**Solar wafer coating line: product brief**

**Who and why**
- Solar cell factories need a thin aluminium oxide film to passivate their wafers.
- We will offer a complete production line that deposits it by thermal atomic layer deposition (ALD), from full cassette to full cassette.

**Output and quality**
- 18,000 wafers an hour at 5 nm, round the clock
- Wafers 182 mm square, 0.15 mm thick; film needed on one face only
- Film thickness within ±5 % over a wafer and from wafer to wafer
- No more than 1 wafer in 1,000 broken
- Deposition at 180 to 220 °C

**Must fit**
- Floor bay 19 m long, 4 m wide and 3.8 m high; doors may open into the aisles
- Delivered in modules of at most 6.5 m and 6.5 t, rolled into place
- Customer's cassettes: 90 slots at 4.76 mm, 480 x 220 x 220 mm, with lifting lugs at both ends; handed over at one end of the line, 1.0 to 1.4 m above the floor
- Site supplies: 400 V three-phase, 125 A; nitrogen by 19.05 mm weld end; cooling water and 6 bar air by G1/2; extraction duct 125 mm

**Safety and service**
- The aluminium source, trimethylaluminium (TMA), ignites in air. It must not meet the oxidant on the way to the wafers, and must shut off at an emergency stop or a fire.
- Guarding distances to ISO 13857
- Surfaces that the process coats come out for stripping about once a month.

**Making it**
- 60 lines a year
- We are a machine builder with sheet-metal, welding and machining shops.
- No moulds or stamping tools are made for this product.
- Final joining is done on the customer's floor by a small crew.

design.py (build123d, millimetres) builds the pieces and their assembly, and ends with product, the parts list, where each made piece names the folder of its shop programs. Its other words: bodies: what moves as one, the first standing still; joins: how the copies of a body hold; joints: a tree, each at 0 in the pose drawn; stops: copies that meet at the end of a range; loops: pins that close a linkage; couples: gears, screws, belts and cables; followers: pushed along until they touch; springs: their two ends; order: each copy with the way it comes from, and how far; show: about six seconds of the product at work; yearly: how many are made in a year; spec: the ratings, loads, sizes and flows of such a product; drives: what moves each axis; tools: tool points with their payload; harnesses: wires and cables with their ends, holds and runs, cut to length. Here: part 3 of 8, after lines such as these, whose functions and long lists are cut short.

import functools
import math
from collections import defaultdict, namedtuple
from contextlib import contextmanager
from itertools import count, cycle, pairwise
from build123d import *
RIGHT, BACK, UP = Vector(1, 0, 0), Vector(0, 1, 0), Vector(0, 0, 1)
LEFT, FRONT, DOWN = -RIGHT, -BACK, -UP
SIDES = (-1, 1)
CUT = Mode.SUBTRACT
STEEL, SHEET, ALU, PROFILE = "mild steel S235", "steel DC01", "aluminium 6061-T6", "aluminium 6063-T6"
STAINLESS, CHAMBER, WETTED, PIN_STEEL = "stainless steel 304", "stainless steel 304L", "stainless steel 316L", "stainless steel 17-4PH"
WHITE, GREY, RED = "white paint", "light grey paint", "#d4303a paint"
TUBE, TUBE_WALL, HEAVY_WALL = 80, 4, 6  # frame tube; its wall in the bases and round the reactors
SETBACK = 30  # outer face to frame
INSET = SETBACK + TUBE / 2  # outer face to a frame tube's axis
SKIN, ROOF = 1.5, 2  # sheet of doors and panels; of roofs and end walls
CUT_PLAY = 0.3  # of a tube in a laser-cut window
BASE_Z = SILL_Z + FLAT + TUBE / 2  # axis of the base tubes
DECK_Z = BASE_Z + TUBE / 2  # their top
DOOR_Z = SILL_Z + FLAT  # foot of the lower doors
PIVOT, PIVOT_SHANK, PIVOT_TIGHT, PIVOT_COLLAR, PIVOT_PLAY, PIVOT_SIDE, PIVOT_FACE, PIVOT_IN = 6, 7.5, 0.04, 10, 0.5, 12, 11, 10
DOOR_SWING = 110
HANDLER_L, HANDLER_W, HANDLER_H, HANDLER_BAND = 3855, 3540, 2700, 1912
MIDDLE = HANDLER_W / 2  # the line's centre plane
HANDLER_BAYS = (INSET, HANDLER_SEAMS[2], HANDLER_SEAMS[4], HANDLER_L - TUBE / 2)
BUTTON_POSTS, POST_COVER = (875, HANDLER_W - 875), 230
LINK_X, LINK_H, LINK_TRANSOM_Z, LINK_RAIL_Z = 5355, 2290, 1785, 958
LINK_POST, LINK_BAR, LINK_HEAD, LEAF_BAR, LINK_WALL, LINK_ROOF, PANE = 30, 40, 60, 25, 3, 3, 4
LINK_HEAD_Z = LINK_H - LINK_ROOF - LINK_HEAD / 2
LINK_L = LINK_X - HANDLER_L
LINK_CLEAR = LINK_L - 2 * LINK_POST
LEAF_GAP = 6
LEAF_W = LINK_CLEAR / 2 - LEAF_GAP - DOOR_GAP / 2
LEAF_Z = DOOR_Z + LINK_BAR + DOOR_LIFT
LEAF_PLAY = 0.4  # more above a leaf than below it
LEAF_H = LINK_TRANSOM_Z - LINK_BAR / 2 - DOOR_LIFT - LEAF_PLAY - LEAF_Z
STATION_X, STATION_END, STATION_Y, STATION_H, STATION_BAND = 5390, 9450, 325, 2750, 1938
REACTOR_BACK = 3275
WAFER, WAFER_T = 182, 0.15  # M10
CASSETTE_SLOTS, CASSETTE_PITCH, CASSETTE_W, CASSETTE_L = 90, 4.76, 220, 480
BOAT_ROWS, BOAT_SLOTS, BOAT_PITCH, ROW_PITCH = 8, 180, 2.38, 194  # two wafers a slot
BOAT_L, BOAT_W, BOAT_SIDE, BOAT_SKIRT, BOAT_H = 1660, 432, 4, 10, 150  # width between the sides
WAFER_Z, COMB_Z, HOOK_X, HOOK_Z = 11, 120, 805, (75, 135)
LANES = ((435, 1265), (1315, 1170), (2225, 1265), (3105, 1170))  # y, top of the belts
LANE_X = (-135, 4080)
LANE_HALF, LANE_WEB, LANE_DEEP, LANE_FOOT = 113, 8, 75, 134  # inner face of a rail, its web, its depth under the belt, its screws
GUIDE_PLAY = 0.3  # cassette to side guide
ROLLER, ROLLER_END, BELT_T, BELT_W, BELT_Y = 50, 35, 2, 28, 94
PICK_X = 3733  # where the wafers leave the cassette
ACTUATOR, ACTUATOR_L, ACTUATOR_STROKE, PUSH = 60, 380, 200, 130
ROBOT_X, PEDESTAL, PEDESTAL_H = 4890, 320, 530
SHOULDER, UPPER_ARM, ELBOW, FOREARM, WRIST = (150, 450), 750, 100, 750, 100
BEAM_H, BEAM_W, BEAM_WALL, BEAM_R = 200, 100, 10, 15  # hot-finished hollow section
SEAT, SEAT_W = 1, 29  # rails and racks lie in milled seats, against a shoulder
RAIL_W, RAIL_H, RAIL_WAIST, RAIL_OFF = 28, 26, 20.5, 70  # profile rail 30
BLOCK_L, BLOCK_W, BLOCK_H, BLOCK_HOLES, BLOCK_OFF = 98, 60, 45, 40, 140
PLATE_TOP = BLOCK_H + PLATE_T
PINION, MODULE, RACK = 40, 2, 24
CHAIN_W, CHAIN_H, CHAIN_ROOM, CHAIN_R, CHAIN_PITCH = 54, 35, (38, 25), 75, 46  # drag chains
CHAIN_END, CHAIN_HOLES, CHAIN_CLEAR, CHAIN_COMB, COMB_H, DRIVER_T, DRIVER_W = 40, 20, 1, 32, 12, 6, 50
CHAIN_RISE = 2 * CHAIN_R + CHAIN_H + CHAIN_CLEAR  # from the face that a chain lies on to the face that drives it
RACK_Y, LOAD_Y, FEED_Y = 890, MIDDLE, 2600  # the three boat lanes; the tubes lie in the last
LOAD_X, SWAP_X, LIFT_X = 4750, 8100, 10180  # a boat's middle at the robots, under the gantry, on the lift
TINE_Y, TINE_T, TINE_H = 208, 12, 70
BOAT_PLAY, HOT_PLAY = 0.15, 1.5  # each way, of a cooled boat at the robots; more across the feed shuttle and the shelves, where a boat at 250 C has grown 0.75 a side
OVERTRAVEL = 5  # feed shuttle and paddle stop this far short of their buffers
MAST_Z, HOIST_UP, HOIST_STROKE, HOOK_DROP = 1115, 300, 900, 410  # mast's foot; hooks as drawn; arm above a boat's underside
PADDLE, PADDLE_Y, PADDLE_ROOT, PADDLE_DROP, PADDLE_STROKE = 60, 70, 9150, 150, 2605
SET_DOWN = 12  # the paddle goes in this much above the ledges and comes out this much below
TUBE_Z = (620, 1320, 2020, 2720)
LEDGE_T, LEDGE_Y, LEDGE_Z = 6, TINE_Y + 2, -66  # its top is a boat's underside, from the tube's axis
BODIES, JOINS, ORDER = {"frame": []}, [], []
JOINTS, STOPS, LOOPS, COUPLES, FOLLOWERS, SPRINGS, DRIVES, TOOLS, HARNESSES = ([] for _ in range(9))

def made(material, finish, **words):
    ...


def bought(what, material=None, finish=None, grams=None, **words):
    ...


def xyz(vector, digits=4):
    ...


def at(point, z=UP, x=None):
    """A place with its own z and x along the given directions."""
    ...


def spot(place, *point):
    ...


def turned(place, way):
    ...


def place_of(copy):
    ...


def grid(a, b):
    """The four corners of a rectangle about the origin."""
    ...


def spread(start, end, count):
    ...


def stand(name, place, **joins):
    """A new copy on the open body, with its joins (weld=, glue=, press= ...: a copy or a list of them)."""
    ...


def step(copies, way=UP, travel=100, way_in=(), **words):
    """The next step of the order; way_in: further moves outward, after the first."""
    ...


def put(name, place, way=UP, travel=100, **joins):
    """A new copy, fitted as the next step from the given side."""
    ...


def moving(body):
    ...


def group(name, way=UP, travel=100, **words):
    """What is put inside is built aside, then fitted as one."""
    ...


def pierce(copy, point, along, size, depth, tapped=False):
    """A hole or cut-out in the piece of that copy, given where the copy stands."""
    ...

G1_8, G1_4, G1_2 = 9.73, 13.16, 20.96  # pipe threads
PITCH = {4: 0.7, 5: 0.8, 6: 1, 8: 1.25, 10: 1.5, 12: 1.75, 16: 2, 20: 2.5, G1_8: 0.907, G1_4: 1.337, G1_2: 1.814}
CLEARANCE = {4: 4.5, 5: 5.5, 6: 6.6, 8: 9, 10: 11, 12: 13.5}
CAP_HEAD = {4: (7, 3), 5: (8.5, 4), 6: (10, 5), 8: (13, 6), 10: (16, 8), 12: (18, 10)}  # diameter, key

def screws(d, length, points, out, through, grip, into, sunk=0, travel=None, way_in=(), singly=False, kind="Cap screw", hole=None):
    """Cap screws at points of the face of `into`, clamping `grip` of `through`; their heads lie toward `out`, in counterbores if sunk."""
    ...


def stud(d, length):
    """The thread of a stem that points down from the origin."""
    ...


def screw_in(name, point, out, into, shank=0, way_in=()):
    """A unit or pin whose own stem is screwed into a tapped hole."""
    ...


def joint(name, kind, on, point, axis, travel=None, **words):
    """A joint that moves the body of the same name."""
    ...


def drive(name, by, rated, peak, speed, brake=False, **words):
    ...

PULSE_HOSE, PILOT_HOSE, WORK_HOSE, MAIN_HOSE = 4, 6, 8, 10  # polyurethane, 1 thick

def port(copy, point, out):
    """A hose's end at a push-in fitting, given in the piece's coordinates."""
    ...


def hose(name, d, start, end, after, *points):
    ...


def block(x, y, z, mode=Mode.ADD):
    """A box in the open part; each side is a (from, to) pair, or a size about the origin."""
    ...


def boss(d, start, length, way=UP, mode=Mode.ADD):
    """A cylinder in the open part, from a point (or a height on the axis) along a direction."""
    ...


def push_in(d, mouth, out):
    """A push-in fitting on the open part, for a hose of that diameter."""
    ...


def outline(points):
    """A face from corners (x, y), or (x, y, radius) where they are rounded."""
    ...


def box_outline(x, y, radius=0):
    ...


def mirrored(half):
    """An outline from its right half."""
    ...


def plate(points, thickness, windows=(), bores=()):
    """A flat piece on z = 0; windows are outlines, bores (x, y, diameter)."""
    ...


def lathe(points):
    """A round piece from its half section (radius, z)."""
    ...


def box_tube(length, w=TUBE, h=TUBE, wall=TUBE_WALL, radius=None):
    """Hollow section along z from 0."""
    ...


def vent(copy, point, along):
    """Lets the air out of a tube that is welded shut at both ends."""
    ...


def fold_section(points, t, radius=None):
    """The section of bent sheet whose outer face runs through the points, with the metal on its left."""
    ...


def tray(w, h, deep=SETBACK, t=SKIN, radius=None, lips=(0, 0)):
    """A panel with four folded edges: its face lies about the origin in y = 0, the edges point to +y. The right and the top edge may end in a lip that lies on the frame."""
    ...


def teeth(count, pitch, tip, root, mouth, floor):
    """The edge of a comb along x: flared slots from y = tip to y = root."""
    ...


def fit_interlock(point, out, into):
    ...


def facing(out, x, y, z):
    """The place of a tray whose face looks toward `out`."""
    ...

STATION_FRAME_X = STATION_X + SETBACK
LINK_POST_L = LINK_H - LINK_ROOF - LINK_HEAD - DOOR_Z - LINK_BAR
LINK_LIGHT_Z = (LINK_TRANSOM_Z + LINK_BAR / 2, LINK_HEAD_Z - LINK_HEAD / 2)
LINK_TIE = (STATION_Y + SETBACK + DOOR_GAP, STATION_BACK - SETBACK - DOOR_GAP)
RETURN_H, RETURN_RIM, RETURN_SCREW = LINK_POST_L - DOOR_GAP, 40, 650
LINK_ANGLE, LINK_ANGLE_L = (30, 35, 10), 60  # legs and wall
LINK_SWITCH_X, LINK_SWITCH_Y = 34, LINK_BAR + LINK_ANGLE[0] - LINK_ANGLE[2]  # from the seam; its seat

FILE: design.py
def erect_link(handler, station):
    centre, heads, walls, corners = (HANDLER_L + LINK_X) / 2, [], [], []
    ties = [put("Link long tie", at((HANDLER_L + LINK_POST / 2, LINK_BAR, LINK_HEAD_Z), BACK), RIGHT)]
    screws(8, 12, [(HANDLER_L, y, LINK_HEAD_Z) for y in BUTTON_POSTS], RIGHT, ties[0], LINK_WALL, handler["lintel"], sunk=LINK_POST - LINK_WALL)
    ties.append(put("Link short tie", at((STATION_FRAME_X - LINK_HEAD / 2, LINK_TIE[0], LINK_HEAD_Z), BACK), LEFT))
    screws(8, 12, [(STATION_FRAME_X, y, LINK_HEAD_Z) for y in BUTTON_POSTS], LEFT, ties[1], LINK_WALL, station["lintel"], sunk=LINK_HEAD - LINK_WALL)
    for y, out in ((LINK_BAR / 2, FRONT), (HANDLER_W - LINK_BAR / 2, BACK)):
        with group(f"link wall at {y:.0f}", out):
            sill = put("Link sill", at((HANDLER_L, y, DOOR_Z + LINK_BAR / 2), RIGHT))
            posts = [put("Link post", Pos(centre + side * (LINK_L - LINK_POST) / 2, y, DOOR_Z + LINK_BAR), weld=sill) for side in SIDES]
            transom = put("Link transom", at((HANDLER_L + LINK_POST, y, LINK_TRANSOM_Z), RIGHT), out, weld=posts)
            heads.append(put("Link head", at((HANDLER_L, y, LINK_HEAD_Z), RIGHT), weld=[*posts, ties[0]]))
            for side in SIDES:
                screw_in("Link foot", (centre + side * (LINK_L / 2 - 20), y, DOOR_Z), DOWN, sill)
            if out == FRONT:
                stop = put("Link door stop", at((centre + LINK_SWITCH_X + LINK_ANGLE_L / 2, LINK_BAR + LINK_ANGLE[0], DOOR_Z + LINK_BAR - LINK_ANGLE[2]), LEFT, FRONT), BACK, weld=sill)
            else:
                rear = [sill, transom, *posts, put("Link transom", at((HANDLER_L + LINK_POST, y, LINK_RAIL_Z), RIGHT), out, weld=posts)]
        walls.append((sill, transom))
        corners.append(posts[1])
    put("Link roof", at((HANDLER_L, MIDDLE, LINK_H - LINK_ROOF), UP, FRONT), weld=ties + heads)
    for y, out, (sill, transom), head in zip((LINK_BAR / 2, HANDLER_W - LINK_BAR / 2), (FRONT, BACK), walls, heads):
        put("Link top pane", at((centre, y, sum(LINK_LIGHT_Z) / 2), out), out, glue=[transom, head])
    put("Link rear pane", at((centre, HANDLER_W, LEAF_Z + (LEAF_H + LEAF_PLAY) / 2), BACK), BACK, glue=rear)
    for y, way, corner, post in zip((0, HANDLER_W), (UP, DOWN), corners, (station["posts"][0], station["rear_posts"][0])):
        place = at((LINK_X, y, DOOR_Z + LINK_BAR + LINK_POST_L / 2), way)
        frame = stand("Link return frame", place, weld=corner)
        step([frame], turned(place, BACK), 60, [xyz(LEFT * 150)])
        screws(6, 16, [spot(place, STATION_FRAME_X - LINK_X, STATION_Y + INSET, side * RETURN_SCREW) for side in SIDES], LEFT, frame, LINK_ROOF, post, hole=7)
        put("Link return pane", place * at((LINK_ROOF, STATION_Y / 2, 0), RIGHT), RIGHT, 20, glue=frame)
    catch = fit_interlock((centre + LINK_SWITCH_X, LINK_SWITCH_Y, LEAF_Z + 16), FRONT, stop)
    for hand, name in zip(SIDES, ("link door left", "link door right")):
        edge, inward, y = centre + hand * (LINK_CLEAR / 2 - LEAF_GAP), RIGHT * -hand, LEAF_BAR / 2
        with moving(name), group(name, FRONT):
            rails = [put("Leaf rail", at((edge, y, LEAF_Z + LEAF_BAR / 2), inward, UP))]
            stiles = [put("Leaf stile", Pos(edge - hand * x, y, LEAF_Z + LEAF_BAR), weld=rails) for x in (LEAF_BAR / 2, LEAF_W - LEAF_BAR / 2)]
            put("Leaf middle rail", at((edge - hand * LEAF_BAR, y, LINK_RAIL_Z), inward), FRONT, weld=stiles)
            rails.append(put("Leaf rail", at((edge, y, LEAF_Z + LEAF_H - LEAF_BAR / 2), inward, DOWN), weld=stiles))
            put("Leaf handle", Pos(edge - hand * (LEAF_W - LEAF_BAR / 2), 0, LINK_RAIL_Z), FRONT, weld=stiles[1])
            put("Leaf pane", at((edge - hand * LEAF_W / 2, LEAF_BAR, LEAF_Z + LEAF_H / 2), BACK), BACK, glue=stiles)
            if hand < 0:
                shut = [put("Link door stop", at((centre + LINK_ANGLE[0] / 2, LEAF_BAR, LEAF_Z + LINK_ANGLE_L + 2), DOWN, LEFT), BACK, weld=stiles[1]), stop]
            else:
                shut = [screw_in("Door striker", (centre + LINK_SWITCH_X, LEAF_BAR, LEAF_Z + 8), BACK, rails[0]), catch]
        x = edge - hand * PIVOT_SIDE
        for frame, rail, z, way in zip(walls[0], rails, (DOOR_Z, LINK_TRANSOM_Z + LINK_BAR / 2), (UP, DOWN)):
            pierce(frame, (x, y, z), way, PIVOT, LINK_BAR)
            pierce(rail, Vector(x, y, place_of(rail).position.Z) - way * LEAF_BAR / 2, way, PIVOT + PIVOT_PLAY, PIVOT_IN)
            put(f"Spring pin {PIVOT}x{LINK_BAR + PIVOT_IN}", at((x, y, z), way), -way, 60, press=frame)
        joint(name, "hinge", "frame", (x, y, LINK_RAIL_Z), UP * hand, (0, DOOR_SWING), **{"after": {"link door right": DOOR_SWING}} if hand < 0 else {})
        STOPS.append({"joint": name, "at": 0, "between": shut})


# ======== Cassette lanes
LANE_L = LANE_X[1] - LANE_X[0]
ROLLER_SPAN, ROLLER_Z, AXLE_END = LANE_L - 2 * ROLLER_END, -BELT_T - ROLLER / 2, 12
BRACKET_T, BRACKET_Z = 12, (890, 1090)
CASSETTE_FLOOR, CASSETTE_LUG, CASSETTE_X = 18, 15, (700, 2900)  # under the wafers; lifting lug; going in and coming out, as drawn
CASSETTE_RODS = (40, 172)  # its toothed side rods keep a wafer's foot within 0.9 of the pitch
PUSHER_H, PUSHER_W, PUSHER_WALL, PUSHER_CLEAR = 50, 110, 10, 5
PUSHER_L, PUSHER_SEAT = 435, (18, 6)  # its bolts' heads lie in seats, below the wafers
PUSHER_VEE, PUSHER_APEX = 60, 3.55  # angle and depth of the vees that lead into its slots
PUSHER_KERF, PUSHER_SLOT = 0.5, 38  # width and depth of a slot
PUSH_IDLE = PUSHER_CLEAR + PUSHER_SLOT + CASSETTE_FLOOR  # until the comb meets the wafers
FORK_Z, FORK_H, FORK_T, HANGER_T, TRAVERSE_T = 1610, 46, 3, 12, 52
TRAVERSE = LANES[-1][0] - MIDDLE  # to each side
LANE_FLANGE, ROLLER_ROOM = 6, 2 * ROLLER_END
TAKE_UP = (-8, 22)  # the idler's bolts slide this far in their slots
STOP_W, STOP_H = 25, 30
GUARD_W, GUARD_H, GUARD_DEEP, GUARD_T, GUARD_MESH = 840, 2040, 40, 3, (20, 15)  # its slots, and the bars between them: ISO 13857 asks 120 to the robot, which keeps 440 away
TUNNEL, TUNNEL_L, TUNNEL_RIM, TUNNEL_R = (296, LANE_DEEP + CASSETTE_W + 15), 500, 7, 12
TUNNEL_SEAM, TUNNEL_AT = 0.2, (GUARD_W / 2 - (BUTTON_POSTS[0] - LANES[0][0]), (LANES[0][1] - LANES[1][1]) / 2)


def lane_section():
    """A side guide, a shelf under the belt and a foot."""
    outer, shelf, guide, foot = LANE_HALF + LANE_WEB, -BELT_T, CASSETTE_W / 2 + GUIDE_PLAY, LANE_FLANGE - LANE_DEEP
    return [(LANE_HALF, -LANE_DEEP), (LANE_FOOT + 11, -LANE_DEEP), (LANE_FOOT + 11, foot), (outer, foot), (outer, 16), (guide + 4, 16), (guide, 12),
            (guide, 2), (LANE_HALF, 2), (LANE_HALF, shelf), (BELT_Y - 18, shelf), (BELT_Y - 18, shelf - LANE_FLANGE), (LANE_HALF, shelf - LANE_FLANGE)]


def take_up(way):
    return [way * (ROLLER_SPAN / 2 + x) for x in TAKE_UP]


def lane_rail(way):
    """An extrusion whose shelf is milled away at the rollers; the idler's slot lies toward +x (1) or -x (-1)."""
    with BuildPart() as part:
        extrude(Plane.YZ * outline(lane_section()), amount=LANE_L / 2, both=True)
        for side in SIDES:
            block((side * (LANE_L / 2 - ROLLER_ROOM), side * LANE_L / 2), (0, LANE_HALF), (-LANE_DEEP, 0), CUT)
        with BuildSketch(Plane.XZ.offset(-LANE_HALF)):
            SlotCenterPoint((sum(take_up(way)) / 2, ROLLER_Z), (take_up(way)[1], ROLLER_Z), CLEARANCE[6])
        extrude(amount=-LANE_WEB, mode=CUT)
    return part.part


@made(PROFILE, "aluminium")
def make_lane_rail_front():
    return lane_rail(-1)


@made(PROFILE, "aluminium")
def make_lane_rail_rear():
    return lane_rail(1)


@bought("diffuse photocell on a post with M6 stem, 24 V, PNP", "steel and ABS", "dark grey plastic", 70, threads=stud(6, 6))
def make_lane_photocell():
    with BuildPart() as part:
        boss(6, 0, 6, DOWN)
        boss(10, 0, 85)
        block(12, 22, (85, 117))
    return part.part


def entry_bracket(belt_z):
    """Stands out from a button post; x runs from the post's axis."""
    (low, high), top, lane = BRACKET_Z, belt_z - LANE_DEEP, BUTTON_POSTS[0] - LANES[0][0]
    legs = [p for x in (lane - LANE_FOOT, lane + LANE_FOOT) for p in ((x - 18, high), (x - 18, top), (x + 18, top), (x + 18, high))]
    return plate([(TUBE / 2, high), *legs, (625, high), (625, low), (310, low), (TUBE / 2, high - 50)], BRACKET_T, [[(100, high - 35, 6), (290, high - 35, 6), (290, low + 55, 6)]])


@made(STEEL, GREY)
def make_entry_bracket_high():
    return entry_bracket(LANES[0][1])


@made(STEEL, GREY)
def make_entry_bracket_low():
    return entry_bracket(LANES[1][1])


@made(STEEL, GREY)
def make_lane_trestle():
    return plate(mirrored([(150, 0), (150, -50), (80, -150), (80, -330)]), BRACKET_T)


@made(STEEL, GREY)
def make_lane_stop():
    """Rises between the belts, which run the cassette up to it and keep it there. It stands on the tube that carries the pusher."""
    face = PICK_X + CASSETTE_L / 2 - HANDLER_L
    return plate([(0, -330), (40, -330), (face + STOP_W, -120), (face + STOP_W, STOP_H), (face, STOP_H), (face, -70, 20), (0, -185)], BRACKET_T)


@made(SHEET, "dark grey paint")
def make_lane_guard():
    """Shuts the robots off from the open end; only a lane and its cassette pass, and the lane lies on the window's sill. It is turned over for the low lanes."""
    slot, bar = GUARD_MESH
    with BuildPart() as part:
        add(tray(GUARD_W, GUARD_H, GUARD_DEEP, GUARD_T, radius=2))
        with BuildSketch(Plane.XZ):
            with Locations(TUNNEL_AT):
                Rectangle(*TUNNEL)
            with GridLocations(0, 1220, 1, 2), GridLocations(slot + bar, 370, 21, 2):
                SlotOverall(350, slot, rotation=90)
        extrude(amount=-GUARD_T, mode=CUT)
    return part.part


@made(SHEET, "dark grey paint")
def make_lane_tunnel():
    """Stands before a guard's window and keeps an arm short of the robot; its seam is welded."""
    w, h = (size / 2 + TUNNEL_RIM for size in TUNNEL)
    with BuildPart() as part:
        extrude(fold_section(mirrored([(TUNNEL_SEAM / 2, -h), (w, -h), (w, h)]), SKIN, TUNNEL_R), amount=TUNNEL_L)
    return part.part


def roller_shell():
    """Its raised middle keeps the belts in their tracks."""
    r, track = ROLLER / 2, BELT_Y - BELT_W / 2 - 1
    return lathe([(radius, z) for z, radius in mirrored([(LANE_HALF - 1, 10.05), (LANE_HALF - 1, r), (track, r), (track, r + 1.5)])])


MOTOR_ROLLER = "motor roller 50 x 226, brushless gear motor with encoder, 24 V 40 W, 1.5 N m"
IDLE_ROLLER = "conveyor roller 50 x 226 on ball bearings"


@bought(MOTOR_ROLLER, "steel", "steel", 550)
def make_motor_roller_stator():
    """Its lead comes out of the spindle at -z; the screw at the other end takes the torque."""
    with BuildPart() as part:
        Cylinder(10, 2 * LANE_HALF)
        boss(AXLE_END - 0.1, 0, LANE_HALF + LANE_WEB, DOWN)
    return part.part


@bought(MOTOR_ROLLER, "steel", "stainless", 850)
def make_motor_roller_shell():
    return roller_shell()


@bought(IDLE_ROLLER, "steel", "steel", 550)
def make_idle_roller_axle():
    return lathe(box_outline((0, 10), 2 * LANE_HALF))


@bought(IDLE_ROLLER, "steel", "stainless", 450)
def make_idle_roller_shell():
    return roller_shell()


@bought("endless flat belt 28 x 2, antistatic PU", "rubber PU", "light grey rubber", 560)
def make_lane_belt():
    with BuildPart() as part:
        with BuildSketch(Plane.XZ):
            SlotCenterToCenter(ROLLER_SPAN, ROLLER + 2 * BELT_T)
            SlotCenterToCenter(ROLLER_SPAN, ROLLER, mode=CUT)
        extrude(amount=BELT_W / 2, both=True)
    return part.part


@bought("solar wafer cassette M10, 90 slots at 4.76", "PVDF", "dark grey plastic", 2600, prop=True)
def make_cassette():
    half, end = CASSETTE_W / 2, CASSETTE_L / 2
    edge = teeth(CASSETTE_SLOTS, CASSETTE_PITCH, WAFER / 2 - 5, WAFER / 2 + 0.5, 3.8, 1.2)
    with BuildPart() as part:
        for side in SIDES:
            block((side * (end - 15), side * end), CASSETTE_W, (0, CASSETTE_W))
            block((side * end, side * (end + CASSETTE_LUG)), 120, (CASSETTE_W - CASSETTE_LUG, CASSETTE_W))
            block(CASSETTE_L, (side * 70, side * half), (0, CASSETTE_FLOOR))
            rod = outline([(x, side * y) for x, y in ((-end, half), (-end, edge[0][1]), *edge, (end, edge[0][1]), (end, half))])
            for z in CASSETTE_RODS:
                extrude(Pos(0, 0, z) * rod, amount=14)
    return part.part


def wafer_set(wafer, places):
    return Part([place * wafer for place in places])


@bought("90 silicon wafers M10", "silicon", "#4a5568 plastic", 1040, prop=True)
def make_cassette_wafers():
    return wafer_set(Solid.make_box(WAFER_T, WAFER, WAFER, Plane((-WAFER_T / 2, -WAFER / 2, 0))), GridLocations(CASSETTE_PITCH, 0, CASSETTE_SLOTS, 1))


LIFT_ACTUATOR = "guided electric rod actuator 60, stroke 200, servo motor 100 W with encoder and brake, 400 N"
ACTUATOR_RODS = ((0, 18), (-20, 10), (20, 10))  # y, diameter


@bought(LIFT_ACTUATOR, "aluminium", "aluminium", 3100)
def make_actuator_body():
    with BuildPart() as part:
        block(ACTUATOR, ACTUATOR, (-ACTUATOR_L + 90, -25))
        block(40, 40, (-ACTUATOR_L - 25, -ACTUATOR_L + 90))  # motor
        block((ACTUATOR / 2 - 8, ACTUATOR / 2), 100, (-280, -50))
        for y, d in ACTUATOR_RODS:
            boss(d + 0.1, (0, y, -25), ACTUATOR_STROKE + 50, DOWN, CUT)
    return part.part


@bought(LIFT_ACTUATOR, "steel", "ground steel", 700)
def make_actuator_rod():
    with BuildPart() as part:
        block(56, 56, (-14, 0))
        for y, d in ACTUATOR_RODS:
            boss(d, (0, y, -14), ACTUATOR_STROKE + 61, DOWN)
    return part.part


def pusher_slots():
    """The top edge of the pusher, as x and z."""
    slope, half = math.tan(math.radians(PUSHER_VEE / 2)), PUSHER_KERF / 2
    slot = mirrored([(-PUSHER_APEX * slope, 0), (-half, PUSHER_APEX - half / slope), (-half, PUSHER_SLOT)])
    return [(place.position.X + x, PUSHER_H - deep) for place in GridLocations(CASSETTE_PITCH, 0, CASSETTE_SLOTS, 1) for x, deep in slot]


@made("PEEK", "#b9a98a plastic")
def make_pusher_comb():
    """Its tall teeth and the cassette's upper rods keep a raised wafer's top within 1.4 of the pitch; the suction plates take 2."""
    end = PUSHER_L / 2
    with BuildPart() as part:
        extrude(Plane.XZ * outline([(-end, 0), (-end, PUSHER_H), *pusher_slots(), (end, PUSHER_H), (end, 0)]), amount=PUSHER_W / 2, both=True)
        block(PUSHER_L, PUSHER_W - 2 * PUSHER_WALL, (PUSHER_WALL, PUSHER_H), CUT)
    return part.part


BELT_MODULE = "toothed belt linear module 80, stroke 2700, servo motor 400 W with encoder and gearbox 5:1, 250 N, with cable driver"
MODULE_SCREWS, MODULE_FLOOR, MODULE_SLOT = spread(-TRAVERSE, TRAVERSE, 4), 15, 8  # its screws stand in slots


@bought(BELT_MODULE, "aluminium", "aluminium", 24000)
def make_traverse_module():
    end = TRAVERSE + 100
    with BuildPart() as part:
        block(2 * end, 80, (0, TRAVERSE_T))
        for side in SIDES:
            block(2 * end, (side * 34, side * 40), (30, 40), CUT)
            block((side * end, side * (end + 90)), 90, (0, TRAVERSE_T + 16))
        block((end + 15, end + 75), (-255, -45), (4, 64))  # gearbox and motor
        for width, floor in ((CLEARANCE[8], 0), (CAP_HEAD[8][0] + 1, MODULE_FLOOR)):
            with BuildSketch(Plane.XY.offset(floor)), Locations([(x, 0) for x in MODULE_SCREWS]):
                SlotCenterToCenter(MODULE_SLOT, width + 0.5)
            extrude(amount=TRAVERSE_T - floor, mode=CUT)
    return part.part

@bought(BELT_MODULE, "aluminium", "black plastic", 1400)
def make_traverse_carriage():
    with BuildPart() as part:
        block(200, 100, (30.1, TRAVERSE_T + 20))
        block(200, 80.2, (39.9, TRAVERSE_T + 0.1), CUT)
        block(200, 68.2, (30, 40), CUT)
        top = TUBE / 2 + CHAIN_RISE + DRIVER_T
        extrude(Plane.YZ * fold_section([(top, -(TUBE + CHAIN_W) / 2), (top, TRAVERSE_T + 20), (50, TRAVERSE_T + 20)], DRIVER_T), amount=DRIVER_W / 2, both=True)
    return part.part


@made(ALU, "aluminium")
def make_fork_hanger():
    return plate(box_outline(120, (FORK_Z + 50 - LINK_HEAD_Z, 50), 8), HANGER_T)


@made(STAINLESS, "stainless")
def make_cassette_fork():
    """Slides sideways under the cassette's lugs."""
    half = CASSETTE_L / 2
    with BuildPart() as part:
        extrude(Plane.XZ * fold_section(mirrored([(half + 2, -FORK_H), (half + 24, -FORK_H), (half + 24, 0)]), FORK_T), amount=60, both=True)
    return part.part


def fit_actuator(name, on, place, host, stroke=ACTUATOR_STROKE):
    """A guided actuator, drawn in; its flange lies on the host at the place's +x."""
    front = turned(place, LEFT)
    body = stand("Actuator body", place)
    with moving(name):
        rod = stand("Actuator rod", place)
    step([body, rod], front)
    screws(6, 16, [spot(place, ACTUATOR / 2, y, z - 165) for y, z in grid(82, 190)], front, body, 8, host)
    joint(name, "slide", on, place.position, turned(place, UP), (0, stroke))
    drive(name, (body, rod), 400, 800, 150, brake=True)
    return rod


def fit_lane_guards(deck, posts):
    z = (LANES[0][1] + LANES[1][1] + TUNNEL[1]) / 2 - LANE_DEEP
    for y, beside in zip(BUTTON_POSTS, posts):
        for side in SIDES[::1 if y < MIDDLE else -1]:
            beside = put("Lane guard", facing(RIGHT, HANDLER_BAYS[2] - TUBE / 2, y + side * GUARD_W / 2, z) * Rot(0, 90 + 90 * side, 0), LEFT, weld=[deck, beside])
            put("Lane tunnel", at(spot(place_of(beside), TUNNEL_AT[0], GUARD_T, TUNNEL_AT[1]), LEFT, FRONT), LEFT, weld=beside)


def fit_lane(number, y, top, cabinet):
    """Odd lanes bring cassettes in, even ones take them out."""
    name, lane, incoming = f"lane {number}", Pos(sum(LANE_X) / 2, y, top), number % 2
    post = cabinet["entry"][0 if y < MIDDLE else 2]
    side = FRONT if incoming else BACK
    normal = side.cross(UP)
    bracket = put("Entry bracket high" if incoming else "Entry bracket low", at(Vector(INSET, place_of(post).position.Y, 0) - normal * BRACKET_T / 2, normal, side), RIGHT, weld=post)
    trestle = put("Lane trestle", at((HANDLER_L - TUBE - BRACKET_T, y, top - LANE_DEEP), RIGHT), LEFT, weld=cabinet["decks"][1])
    stop = put("Lane stop", at((HANDLER_L, y + BRACKET_T / 2, top), FRONT), RIGHT, weld=cabinet["decks"][1])
    with group(name, path=[xyz(UP * (STOP_H + ROLLER + 10)), xyz(LEFT * LANE_L)]):
        shells, axles = [], []
        for end, kind, axle, body in ((-1, "Motor", "Motor roller stator", f"{name} roller"), (1, "Idle", "Idle roller axle", f"{name} idler")):
            place = lane * at((end * ROLLER_SPAN / 2, 0, ROLLER_Z), BACK)
            axles.append(stand(axle, place))
            with moving(body):
                shells.append(stand(f"{kind} roller shell", place))
            step([axles[-1], shells[-1]])
            joint(body, "hinge", "frame", place.position, BACK)
        belts = [stand("Lane belt", lane * Pos(0, k * BELT_Y, ROLLER_Z)) for k in SIDES]
        step(belts, in_place="wound")
        rails = [put(f"Lane rail {hand}", lane * Rot(0, 0, 90 - 90 * k), BACK * k) for k, hand in zip(SIDES, ("front", "rear"))]
        pierce(rails[0], spot(place_of(axles[0]), 0, 0, -LANE_HALF), FRONT, AXLE_END, LANE_WEB)
        screws(6, 20, [spot(place_of(axles[0]), 0, 0, LANE_HALF)], BACK, rails[1], LANE_WEB, axles[0], kind="Flange bolt")
        for k in SIDES:
            screws(6, 20, [spot(place_of(axles[1]), 0, 0, k * LANE_HALF)], BACK * k, None, LANE_WEB, axles[1], kind="Flange bolt")
        screw_in("Lane photocell", (LANE_X[0] + 60, y - LANE_FOOT, top + LANE_FLANGE - LANE_DEEP), UP, rails[0])
    for k, rail in zip(SIDES, rails):
        for x, support in ((INSET, bracket), (HANDLER_L - TUBE - BRACKET_T / 2, trestle)):
            screws(6, 16, [(x, y + k * LANE_FOOT, top - LANE_DEEP)], UP, rail, LANE_FLANGE, support)
    COUPLES.append({"follows": f"{name} idler", "drive": f"{name} roller", "between": shells[::-1], "belt": belts[0]})
    drive(f"{name} roller", (axles[0], shells[0]), 1.5, 3, 640)
    rest = Pos(PICK_X, y, top - PUSHER_CLEAR - PUSHER_H)
    rod = fit_actuator(f"pusher {number}", "frame", rest, trestle, PUSH)
    with moving(f"pusher {number}"):
        comb = put("Pusher comb", rest)
        bolts = [spot(rest, k * 20, 0, 0) for k in SIDES]
        for point in bolts:
            pierce(comb, point + UP * PUSHER_WALL, DOWN, *PUSHER_SEAT)
        screws(6, 20, bolts, UP, comb, PUSHER_WALL - PUSHER_SEAT[1], rod, travel=80, kind="Flange bolt")
    screw_in("Lane photocell", (PICK_X + (CASSETTE_L + STOP_W) / 2, y, top + STOP_H), UP, stop)
    x = CASSETTE_X[1 - incoming]
    with moving(name):
        cassette = put("Cassette", Pos(x, y, top), LEFT, x + CASSETTE_L)
    travel = (LANE_X[0] + CASSETTE_L / 2 + ROLLER_END - x, PICK_X - x)
    joint(name, "slide", "frame", (x, y, top), RIGHT, travel, lifts_off=True, comes_out=True)  # the belts carry it
    STOPS.append({"joint": name, "at": travel[1], "between": [cassette, stop]})
    with moving(f"{name} wafers" if incoming else name) as body:
        wafers = put("Cassette wafers", Pos(x, y, top + CASSETTE_FLOOR), UP, CASSETTE_W, rests=[] if incoming else cassette)
    if incoming:
        joint(body, "slide", name, (x, y, top + COMB_Z), UP, (0, PUSH - PUSH_IDLE), lifts_off=True)  # the pusher lifts them
        STOPS.append({"joint": body, "at": 0, "between": [wafers, cassette]})


def fit_traverse(lintel):
    """Takes emptied cassettes across to the outgoing lanes."""
    face = at((HANDLER_L - TUBE, MIDDLE, LINK_HEAD_Z), LEFT, FRONT)
    fit_chain("cassette traverse", Vector(HANDLER_BAYS[3], MIDDLE, LINK_HEAD_Z + TUBE / 2), BACK, UP, lintel, [(-200, 0, 0), (0, 0, -500)])
    module = stand("Traverse module", face)
    with moving("cassette traverse"):
        carriage = stand("Traverse carriage", face)
    step([module, carriage], LEFT)
    screws(8, 25, [spot(face, x, 0, 0) for x in MODULE_SCREWS], LEFT, module, MODULE_FLOOR, lintel, sunk=TRAVERSE_T - MODULE_FLOOR)
    joint("cassette traverse", "slide", "frame", face.position, BACK, (-TRAVERSE, TRAVERSE))
    drive("cassette traverse", (module, carriage), 250, 750, 1000)
    with moving("cassette traverse"):
        hanger = put("Fork hanger", face * Pos(0, 0, TRAVERSE_T + 20), LEFT)
        screws(6, 20, [spot(face, x, y, TRAVERSE_T + 20) for x, y in grid(82, 60)], LEFT, hanger, HANGER_T, carriage, kind="Flange bolt")
        rod = fit_actuator("cassette fork", "cassette traverse", at((PICK_X, MIDDLE, FORK_Z), DOWN, LEFT), hanger)
    with moving("cassette fork"):
        fork = put("Cassette fork", Pos(PICK_X, MIDDLE, FORK_Z), DOWN)
        screws(6, 16, [(PICK_X + k * 20, MIDDLE, FORK_Z) for k in SIDES], DOWN, fork, FORK_T, rod)
    TOOLS.append({"on": fork, "at": (PICK_X, MIDDLE, FORK_Z - FORK_T), "payload_kg": 4})


# ======== Robots: each piece lies about its own joint, the arm reaches along +x
ROBOT = "six-axis industrial robot, 20 kg, reach 1650, servo motors with gearboxes, absolute encoders and brakes, air line and 24 V signal lines through to the flange, 400 V 3 kW"
PEDESTAL_PLATE, PEDESTAL_LEG, ROBOT_BASE_H, ROBOT_SIDE, ROLL_X = 20, 50, 200, 60, 200
GRIPPER_T, SUCTION_SPINE, SUCTION_BLADE = 20, 20, 120
GRIPPER_L, GRIPPER_W, GRIPPER_PILOT, GRIPPER_DUCT = 450, 110, (31.45, 5), (420, 12, 8)
PEDESTAL_TOP = PEDESTAL_PLATE - SEAT  # faced after welding
EJECTOR_H, BLADE_T = 42, (1.6, 0.6)  # a suction blade at its root and its tip
EJECTOR_AT, EJECTOR_PORT, FLANGE_PORT, TOOL_SOCKET, ROBOT_AIR_PORT = 130, (35, 0, 9), (43, 0, 9), (0, 48, 11), (-198, 55, 95)


@made(STEEL, GREY)
def make_pedestal_foot():
    """Its corner holes take the site's floor anchors."""
    return plate(box_outline(PEDESTAL + 120, PEDESTAL + 120, 20), PEDESTAL_PLATE, [box_outline(180, 180, 20)], [(x, y, 18) for x, y in grid(PEDESTAL + 60, PEDESTAL + 60)])


@made(STEEL, GREY)
def make_pedestal_leg():
    return box_tube(PEDESTAL_H - PEDESTAL_PLATE - PEDESTAL_TOP, PEDESTAL_LEG, PEDESTAL_LEG, 5)


@made(STEEL, GREY)
def make_pedestal_top():
    return plate(box_outline(PEDESTAL + 16, PEDESTAL + 16, 12), PEDESTAL_TOP, bores=[(0, 0, 120)])


PEDESTAL_TIE_T = 10


@made(STEEL, GREY)
def make_pedestal_tie():
    """Sets the robot's distance from the boat station."""
    reach = STATION_FRAME_X - ROBOT_X
    with BuildPart() as part:
        extrude(Plane.XZ * fold_section([(PEDESTAL / 2 - 20, PEDESTAL_PLATE), (reach, PEDESTAL_PLATE), (reach, DECK_Z)], PEDESTAL_TIE_T, 15), amount=80, both=True)
    return part.part


def journal(d, start, way):
    boss(d - 0.1, start, 15, way)


def seat(d, start, way):
    boss(d, start, 15, way, CUT)


@bought(ROBOT, "cast iron", GREY, 60000)
def make_robot_base():
    with BuildPart() as part:
        extrude(outline(box_outline(300, 300, 30)), amount=25)
        add(lathe([(0, 25), (135, 25), (120, 150), (120, ROBOT_BASE_H), (0, ROBOT_BASE_H)]))
        block((-185, -100), 150, (40, 150))  # connector box
        push_in(WORK_HOSE, ROBOT_AIR_PORT, LEFT)
        seat(100, ROBOT_BASE_H, DOWN)
    return part.part


@bought(ROBOT, "cast iron", WHITE, 70000)
def make_robot_turret():
    x, z = SHOULDER[0], SHOULDER[1] - ROBOT_BASE_H
    with BuildPart() as part:
        add(lathe([(0, 0), (140, 0), (140, 70, 20), (0, 70)]))
        extrude(Plane.XZ.offset(-ROBOT_SIDE) * outline([(-70, 60), (90, 60), (x + 70, z - 80), (x - 70, z + 80)]), amount=150)
        boss(230, (x, ROBOT_SIDE, z), 160, FRONT)
        block((x - 55, x + 55), (-240, -100), (z - 55, z + 55))  # motor
        journal(100, 0, DOWN)
        seat(80, (x, ROBOT_SIDE, z), FRONT)
    return part.part


@bought(ROBOT, "cast iron", WHITE, 45000)
def make_robot_upper_arm():
    with BuildPart() as part:
        with BuildSketch(Plane.XZ.offset(-ROBOT_SIDE)):
            Circle(110)
            with Locations((0, UPPER_ARM)):
                Circle(85)
            add(outline(mirrored([(95, 0), (58, 0.6 * UPPER_ARM, 900), (70, UPPER_ARM)])))
        extrude(amount=-95)
        for z in (0, UPPER_ARM):
            journal(80, (0, ROBOT_SIDE, z), FRONT)
    return part.part


@bought(ROBOT, "aluminium", WHITE, 35000)
def make_robot_elbow():
    with BuildPart() as part:
        extrude(Plane.XZ.offset(-ROBOT_SIDE) * outline([(-90, -85, 70), (90, -85, 70), (130, ELBOW + 70, 20), (-110, ELBOW + 70, 30)]), amount=140)
        boss(116, (-210, 0, ELBOW), 210 + ROLL_X, RIGHT)
        block(90, (-190, -80), 90)  # motor
        seat(80, (0, ROBOT_SIDE, 0), FRONT)
        seat(60, (ROLL_X, 0, ELBOW), LEFT)
    return part.part


@bought(ROBOT, "aluminium", WHITE, 14000)
def make_robot_forearm():
    wrist = FOREARM - ROLL_X
    with BuildPart() as part:
        boss(100, 0, wrist - 150, RIGHT)
        extrude(Plane.XZ * outline([(wrist - 170, -52), (wrist + 46, -46, 44), (wrist + 46, 46, 44), (wrist - 170, 52)]), amount=56, both=True)
        block((wrist - 120, wrist + 50), 72, 120, CUT)
        journal(60, 0, LEFT)
        for side in SIDES:
            seat(40, (wrist, side * 36, 0), BACK * side)
    return part.part


@bought(ROBOT, "aluminium", WHITE, 4500)
def make_robot_wrist():
    with BuildPart() as part:
        boss(84, (0, -35.9, 0), 71.8, BACK)
        boss(68, 0, WRIST - 18, DOWN)
        seat(30, 18 - WRIST, UP)
        for side in SIDES:
            journal(40, (0, side * 35.9, 0), BACK * side)
    return part.part


@bought(ROBOT, "steel", "steel", 470)
def make_robot_flange():  # ISO 9409-1-50-4-M6
    with BuildPart() as part:
        boss(63, 0, 18)
        journal(30, 18, UP)
        boss(31.5, 0, 6, mode=CUT)
        boss(6, (25, 0, 0), 8, mode=CUT)
        push_in(PILOT_HOSE, FLANGE_PORT, RIGHT)
        boss(10, TOOL_SOCKET, 20, FRONT)
    return part.part


@made(ALU, "aluminium")
def make_gripper_plate():
    """A duct in its underside leads the vacuum to the suction plates."""
    with BuildPart() as part:
        extrude(outline(box_outline(GRIPPER_L, GRIPPER_W, 10)), amount=-GRIPPER_T)
        boss(GRIPPER_PILOT[0], 0, GRIPPER_PILOT[1])
        with BuildSketch(Plane.XY.offset(-GRIPPER_T)):
            SlotOverall(*GRIPPER_DUCT[:2])
        extrude(amount=GRIPPER_DUCT[2], mode=CUT)
    return part.part


@bought("compact vacuum ejector with supply valve, blow-off valve, vacuum switch and silencer, IO-Link, 24 V 3 W, port G1/8, 6 bar, 180 l/min", "aluminium", "black plastic", 190, threads=stud(G1_8, 8))
def make_vacuum_ejector():
    """Its supply valve is open without current, so that a stop doesn't drop the wafers."""
    x, _, z = EJECTOR_PORT
    with BuildPart() as part:
        block((-45, x - 10), 18, (0, 22))
        for ends in ((-44, -24), (-22, -2), (0, x - 10)):  # blow-off valve, supply valve, switch
            block(ends, 16, (22, EJECTOR_H))
        boss(14, (-45, 0, z), 30, LEFT)  # silencer
        boss(G1_8, 0, 8, DOWN)
        push_in(PILOT_HOSE, EJECTOR_PORT, RIGHT)
        boss(5, z, z + 8, DOWN, CUT)
        boss(1.5, EJECTOR_PORT, x, LEFT, CUT)  # jet
        boss(4, z, 75, LEFT, CUT)
    return part.part


@bought("ceramic suction plate set, 90 plates at 4.76", "alumina", "white plastic", 7800)
def make_suction_comb():
    end = GRIPPER_L / 2
    blades = teeth(CASSETTE_SLOTS, CASSETTE_PITCH, -SUCTION_SPINE, -SUCTION_SPINE - SUCTION_BLADE, *BLADE_T)
    with BuildPart() as part:
        extrude(Plane.XZ * outline([(-end, 0), (-end, -SUCTION_SPINE), *blades, (end, -SUCTION_SPINE), (end, 0)]), amount=GRIPPER_W / 2, both=True)
    return part.part


ELBOW_AT = (SHOULDER[0], 0, SHOULDER[1] + UPPER_ARM)
WRIST_AT = (SHOULDER[0] + FOREARM, 0, ELBOW_AT[2] + ELBOW)
ROBOT_AXES = (  # joint, its piece, place, axis, range, N m, degrees a second
    ("swing", "turret", (0, 0, ROBOT_BASE_H), UP, (-170, 170), 900, 180),
    ("shoulder", "upper arm", (SHOULDER[0], 0, SHOULDER[1]), BACK, (-80, 100), 1400, 170),
    ("elbow", "elbow", ELBOW_AT, BACK, (-80, 60), 600, 180),
    ("roll", "forearm", (SHOULDER[0] + ROLL_X, 0, WRIST_AT[2]), RIGHT, (-180, 180), 60, 360),
    ("pitch", "wrist", WRIST_AT, BACK, (-200, 20), 60, 360),
    ("turn", "flange", (WRIST_AT[0], 0, WRIST_AT[2] - WRIST), UP, (-360, 360), 30, 540))


def fit_robot(number, threshold):
    name, floor = f"robot {number}", Pos(ROBOT_X, BUTTON_POSTS[number - 1], 0) * Rot(0, 0, 180)
    home = floor * Pos(0, 0, PEDESTAL_H)
    with group(f"pedestal {number}", LEFT):
        foot = put("Pedestal foot", floor)
        legs = [put("Pedestal leg", floor * Pos(x, y, PEDESTAL_PLATE), weld=foot) for x, y in grid(PEDESTAL - PEDESTAL_LEG, PEDESTAL - PEDESTAL_LEG)]
        vent(legs[0], spot(place_of(legs[0]), -PEDESTAL_LEG / 2, 0, 30), LEFT)
        top = put("Pedestal top", home * Pos(0, 0, -PEDESTAL_TOP), weld=legs)
        tie = put("Pedestal tie", Pos(floor.position), RIGHT, weld=foot)
    screws(8, 25, [(STATION_FRAME_X, floor.position.Y + side * 55, BASE_Z) for side in SIDES], LEFT, tie, PEDESTAL_TIE_T, threshold)
    links, on = [stand("Robot base", home)], "frame"
    for axis_name, link, point, axis, travel, torque, speed in ROBOT_AXES:
        with moving(f"{name} {axis_name}") as body:
            links.append(stand(f"Robot {link}", home * Pos(point)))
        joint(body, "hinge", on, spot(home, point), turned(home, axis), travel)
        drive(body, links[-2:], torque, 2 * torque, speed, brake=True)
        on = body
    step(links)
    screws(12, 40, [spot(home, x, y, 0) for x, y in grid(240, 240)], UP, links[0], 25, top, travel=56, singly=True)
    face = place_of(links[-1])
    with moving(on):
        gripper = put("Gripper plate", face, DOWN)
        screws(6, 16, [spot(face * Rot(0, 0, 45 + 90 * k), 25, 0, 0) for k in range(4)], DOWN, gripper, 8, links[-1], sunk=GRIPPER_T - 8)
        comb = put("Suction comb", face * Pos(0, 0, -GRIPPER_T), DOWN)
        screws(6, 16, [spot(face, x, y, -GRIPPER_T) for x, y in grid(300, 80)], UP, gripper, 6, comb, sunk=GRIPPER_T - 6)
        ejector = screw_in("Vacuum ejector", spot(face, EJECTOR_AT, 0, 0), UP, gripper)
    hose(f"{name} ejector air", PILOT_HOSE, port(links[-1], FLANGE_PORT, RIGHT), port(ejector, EJECTOR_PORT, RIGHT), ejector)
    with Loom(f"{name} ejector valves", ejector) as loom:
        start = loom.end("tool socket", None, terminal(links[-1], "M8", TOOL_SOCKET, BACK, exit=RIGHT))
        loom.connect(SENSOR_CABLE, start, loom.end("ejector", start, terminal(ejector, "lead", (-12, -9, TOOL_SOCKET[2]), FRONT), spot(face, EJECTOR_AT - 20, 62, TOOL_SOCKET[2])))
    TOOLS.append({"on": comb, "at": xyz(spot(face, 0, 0, -GRIPPER_T - SUCTION_SPINE)), "payload_kg": 1.1})  # 90 wafers


def robot_over(number, x, y, z, across=False):
    """The joint values that hang the suction comb's tips at a point, along the line or across it."""
    dx, dy = ROBOT_X - x, BUTTON_POSTS[number - 1] - y
    out, up = math.hypot(dx, dy) - SHOULDER[0], z + SUCTION_BLADE + SUCTION_SPINE + GRIPPER_T + WRIST - PEDESTAL_H - SHOULDER[1]
    span, fore, slope = math.hypot(out, up), math.hypot(FOREARM, ELBOW), math.atan2(up, out)
    lean = 90 - math.degrees(slope + math.acos((UPPER_ARM**2 + span**2 - fore**2) / (2 * UPPER_ARM * span)))
    dip = math.degrees(math.atan2(ELBOW, FOREARM) - slope + math.acos((fore**2 + span**2 - UPPER_ARM**2) / (2 * fore * span)))
    swing = math.degrees(math.atan2(dy, dx))
    values = dict(swing=swing, shoulder=lean, elbow=dip - lean, pitch=-dip, turn=math.copysign(90, swing) * across - swing)
    return {f"robot {number} {axis}": round(value, 2) for axis, value in values.items()}


# ======== Boats: the wafers stand in pairs along the tube, and the gas rises between them
ROW_X = [(k - (BOAT_ROWS - 1) / 2) * ROW_PITCH for k in range(BOAT_ROWS)]
SLOT_MOUTH, SLOT_FLOOR, SLOT_DEEP, COMB_T = 1.9, 0.5, 3, 10
BOAT_KG, BOAT_FLOOR, DAM_X = 60, 1, 745  # when full; its floor reaches over the dam in the chamber
LUG_W, PADDLE_LUG, TINE_LUG, PADDLE_PAD = 14, PADDLE_Y + PADDLE / 2 + GUIDE_PLAY, TINE_Y - TINE_T / 2 - HOT_PLAY - BOAT_PLAY, PADDLE_Y - PADDLE / 2 - 5
GUIDE_ROOT = (ROW_PITCH - WAFER) / 2 - 2  # a wafer has 2 of room at each edge; cassette, lane, robot and a warm boat stray by 1.4 together
GUIDE_MOUTH, GUIDE_DEEP, GUIDE_VEE = 1.4, 7, (2.2, 0.4, 4)  # a guide slot; mouth, floor and depth of the vee that leads into it from above
BOAT_LIP, FLOOR_WINDOW, FLOOR_BAR = 60, 352, 30  # the floor's front edge; its windows' width, and what is left under a comb
HORN_X, HORN_L, HORN_H, LEAD_IN = (ROW_PITCH - COMB_T) / 2 - BOAT_PLAY, 16, 8, 4


@made(WETTED, "stainless")
def make_boat_side():
    windows = [box_outline((x - 70, x + 70), (35, BOAT_H - 35), 12) for x in ROW_X]
    hooks = [box_outline((side * HOOK_X - 12, side * HOOK_X + 12), HOOK_Z, 4) for side in SIDES]
    return plate(box_outline(BOAT_L, (-BOAT_SKIRT, BOAT_H), 8), BOAT_SIDE, windows + hooks)


def boat_slots(root, way=1, deep=SLOT_DEEP, mouth=SLOT_MOUTH):
    """The slotted edge of a comb, from end to end."""
    tip = root + deep
    return [(way * x, way * y) for x, y in ((-BOAT_W / 2, tip), *teeth(BOAT_SLOTS, BOAT_PITCH, tip, root, mouth, SLOT_FLOOR), (BOAT_W / 2, tip))]


def comb_underside():
    """Lugs with a lead-in centre the boat along its slots' pitch: the outer pair between the tines, the inner pair on the paddle's tubes."""
    tine, tube = TINE_LUG, PADDLE_LUG
    return mirrored([(BOAT_W / 2, 0), (tine, 0), (tine, -3), (tine - 4, -BOAT_SKIRT), (tine - 10, -BOAT_SKIRT), (tine - LUG_W, BOAT_FLOOR),
                     (tube + LUG_W, BOAT_FLOOR), (tube + 10, -BOAT_SKIRT), (tube + 3, -BOAT_SKIRT), (tube, 3 - BOAT_SKIRT), (tube, 0), (PADDLE_PAD + 4, 0), (PADDLE_PAD, BOAT_FLOOR)])


def floor_comb(edge):
    return plate([*edge, *comb_underside()], COMB_T)


@made(WETTED, "stainless")
def make_boat_floor():
    """It roofs the duct between the ledges, which the jets feed: its rim lies on ledges and dam, and its lip stands 5 from the shower plate, 2 when hot.
    So the gas can leave only by the windows, up through the wafers; the slowest row's gas is changed in 1.6 s at 20 l/min."""
    near, half = -BOAT_L / 2, (COMB_T + CUT_PLAY) / 2
    feet = ((PADDLE_PAD, PADDLE_LUG + LUG_W), (TINE_LUG - LUG_W, BOAT_W))
    bars = (ROW_X[0] - (WAFER + FLOOR_BAR) / 2, *ROW_X, DAM_X)
    windows = [box_outline((a + FLOOR_BAR / 2, b - FLOOR_BAR / 2), FLOOR_WINDOW, 8) for a, b in pairwise(bars)]
    windows += [box_outline((x - half, x + half), (side * a, side * b)) for x in ROW_X for a, b in feet for side in SIDES]
    windows += [box_outline((end * (HORN_X - HORN_L - LEAD_IN), end * ROW_PITCH / 2), (side * (TINE_LUG - LEAD_IN), side * BOAT_W)) for end in SIDES for side in SIDES]  # for the horns
    with BuildPart() as part:
        extrude(Plane.XZ * fold_section([(near, BOAT_LIP), (near, 0), (DAM_X + 15, 0)], BOAT_FLOOR), amount=BOAT_W / 2, both=True)
        with BuildSketch():
            for window in windows:
                add(outline(window))
        extrude(amount=BOAT_FLOOR, mode=CUT)
    return part.part


@made(WETTED, "stainless")
def make_boat_floor_comb():
    return floor_comb(boat_slots(WAFER_Z))


def guide_slots(way):
    return boat_slots(GUIDE_ROOT, way, GUIDE_DEEP, GUIDE_MOUTH)


def guide_vees():
    """What is cut from the top of a guide comb, as x and z."""
    mouth, floor, deep = GUIDE_VEE
    edge = teeth(BOAT_SLOTS, BOAT_PITCH, COMB_T, COMB_T - deep, mouth, floor)
    return [*edge, (edge[-1][0], COMB_T + deep), (edge[0][0], COMB_T + deep)]


@made(WETTED, "stainless")
def make_boat_guide_comb():
    """Its vees catch a pair of wafers that comes down 0.95 off the pitch."""
    with BuildPart() as part:
        add(plate([point for way in SIDES for point in guide_slots(way)], COMB_T))
        extrude(Plane.XZ * outline(guide_vees()), amount=2 * GUIDE_DEEP, both=True, mode=CUT)
    return part.part


@bought("2880 silicon wafers M10, back to back", "silicon", "#4a5568 plastic", 33300, prop=True)
def make_boat_wafers():
    return wafer_set(Solid.make_box(WAFER, 2 * WAFER_T, WAFER, Plane((-WAFER / 2, -WAFER_T, 0))), GridLocations(ROW_PITCH, BOAT_PITCH, BOAT_ROWS, BOAT_SLOTS))


def set_boat(name, place, on=()):
    """Gives its floor."""
    with group(name):
        side = put("Boat side", place * at((0, -BOAT_W / 2, 0), FRONT))
        floors = [stand("Boat floor comb", place * at((x - COMB_T / 2, 0, 0), RIGHT), weld=side) for x in ROW_X]
        guides = [stand("Boat guide comb", place * at(((k - BOAT_ROWS / 2) * ROW_PITCH, 0, COMB_Z), UP, BACK), weld=side) for k in range(BOAT_ROWS + 1)]
        step(floors + guides, BACK, 20)
        other = put("Boat side", place * at((0, BOAT_W / 2 + BOAT_SIDE, 0), FRONT), BACK, 20, weld=floors + guides)
        floor = put("Boat floor", place, DOWN, BOAT_LIP + 20, weld=[*floors, side, other])
        put("Boat wafers", place * Pos(0, 0, WAFER_Z), UP, BOAT_H, rests=floors)
    JOINS.extend([comb, bearer, "rests"] for comb in (floors[0], floors[-1]) for bearer in on)
    return floor


# ======== Slides: profile rail, two blocks a rail, rack and servo gear motor
RAIL = "profile rail and carriage 30, standard, cut to length, 38.7 kN, with the rail's screws"
RACK_SET = ", its flange screws, its output pinion of 20 teeth, and hardened rack of module 2 with its screws"
GEAR_MOTOR = "AC servo motor 60 flange, 0.4 kW, 3000 rpm, with encoder and planetary gearbox 60, ratio 20" + RACK_SET
BRAKE_MOTOR = "AC servo motor 60 flange, 0.4 kW, 3000 rpm, with encoder, brake 1.3 N m and planetary gearbox 60, ratio 40" + RACK_SET
OVERRUN = BLOCK_OFF + BLOCK_L / 2  # from a carriage's middle to the ends of its blocks
ScrewRow = namedtuple("ScrewRow", "d reach pitch y")  # rails and racks are drawn in one piece with their screws
RAIL_SCREWS, RACK_SCREWS = ScrewRow(8, 11, 80, 0), ScrewRow(6, 9, 125, 13)
UNHOOK, BUFFER = 25, 25
MOTOR_L = (102, 136)  # without and with a brake
MOTOR_SCREWS = grid(49.5, 49.5)  # on a circle of 70
MOTOR_THREADS = [{"male": True, "d": 5, "pitch": PITCH[5], "from": [x, y, 0], "to": [x, y, -10]} for x, y in MOTOR_SCREWS]
LIFT_Z = TUBE_Z[1] + LEDGE_Z + SET_DOWN - PADDLE_DROP  # the lift beam's axis, as drawn
COLUMN_FACE = REACTOR_BACK - SETBACK - TUBE  # the lift screw's axis lies in this plane
LIFT_Y = COLUMN_FACE + SEAT - PLATE_TOP - BEAM_W / 2  # the lift beam's axis
TRAVEL = {
    "cassette traverse": (-TRAVERSE, TRAVERSE),
    "load shuttle": (LOAD_X - SWAP_X, 0),
    "feed shuttle": (-OVERTRAVEL, LIFT_X - SWAP_X + OVERTRAVEL),
    "gantry": (RACK_Y - UNHOOK - LOAD_Y, FEED_Y - LOAD_Y),
    "hoist": (HOIST_UP + UNHOOK - HOIST_STROKE, HOIST_UP + UNHOOK),
    "lift": (TUBE_Z[0] - TUBE_Z[1] - 2 * SET_DOWN - 3, TUBE_Z[-1] - TUBE_Z[1] + 3),
    "paddle": (-OVERTRAVEL, PADDLE_STROKE + OVERTRAVEL)}
CHAIN_LOOP = dict.fromkeys(TRAVEL, 1) | {"load shuttle": -1, "gantry": -1, "lift": -1}  # where a chain's bend lies, along its slide
CHAIN_SPARE = dict.fromkeys(TRAVEL, 2) | {"gantry": 4, "lift": 1}  # straight links between the moving end and the bend at the end of the travel


def stroke(name):
    return TRAVEL[name][1] - TRAVEL[name][0]


def rail_section(play=0):
    w, waist = RAIL_W / 2 + play, RAIL_WAIST / 2 + play
    return Plane.YZ * outline(mirrored([(w, 0), (w, 12), (waist, 15), (waist, 18), (w, 21), (w, RAIL_H + play)]))


def rail_length(name):
    return stroke(name) + 2 * OVERRUN


def rack_length(name):
    return stroke(name) + 2 * PINION


def screw_places(row, length):
    count = int((length - 30) / row.pitch) + 1
    return [(length / 2 + (k - (count - 1) / 2) * row.pitch, row.y, 0) for k in range(count)]


def screwed_bar(section, length, height, row):
    """A bar along x with a sunk cap screw in each of its holes."""
    head, key = CAP_HEAD[row.d]
    with BuildPart() as part:
        extrude(section, amount=length)
        with Locations(screw_places(row, length)):
            boss(row.d, 0, row.reach, DOWN)
            boss(head + 1, height, 1, DOWN, CUT)
        with BuildSketch(Plane.XY.offset(height)), Locations(screw_places(row, length)):
            RegularPolygon(key / 2, 6, major_radius=False)
        extrude(amount=-1 - 0.55 * row.d, mode=CUT)
    return part.part


def row_threads(row, length):
    return [{"male": True, "d": row.d, "pitch": PITCH[row.d], "from": [x, y, 0], "to": [x, y, -row.reach]} for x, y, _ in screw_places(row, length)]


def tap_for_row(host, place, row, length):
    for point in screw_places(row, length):
        pierce(host, spot(place, point), turned(place, DOWN), row.d, row.reach + 2 * PITCH[row.d], tapped=True)


def profile_rail(name):
    return screwed_bar(rail_section(), rail_length(name), RAIL_H, RAIL_SCREWS)


def rack_bar(name):
    """Drawn to its pitch line, which lies in y = 0."""
    return screwed_bar(Plane.YZ * outline(box_outline((0.2, RACK - MODULE), (0, RACK))), rack_length(name), RACK, RACK_SCREWS)


def rail_entry(name):
    return bought(RAIL, "bearing steel", "ground steel", round(4.7 * rail_length(name)), threads=row_threads(RAIL_SCREWS, rail_length(name)))


def rack_entry(name):
    return bought(BRAKE_MOTOR if name == "hoist" else GEAR_MOTOR, "steel C45", "blackened steel", round(4.1 * rack_length(name)), threads=row_threads(RACK_SCREWS, rack_length(name)))


@rail_entry("load shuttle")
def make_load_shuttle_rail():
    return profile_rail("load shuttle")


@rack_entry("load shuttle")
def make_load_shuttle_rack():
    return rack_bar("load shuttle")


@rail_entry("feed shuttle")
def make_feed_shuttle_rail():
    return profile_rail("feed shuttle")


@rack_entry("feed shuttle")
def make_feed_shuttle_rack():
    return rack_bar("feed shuttle")
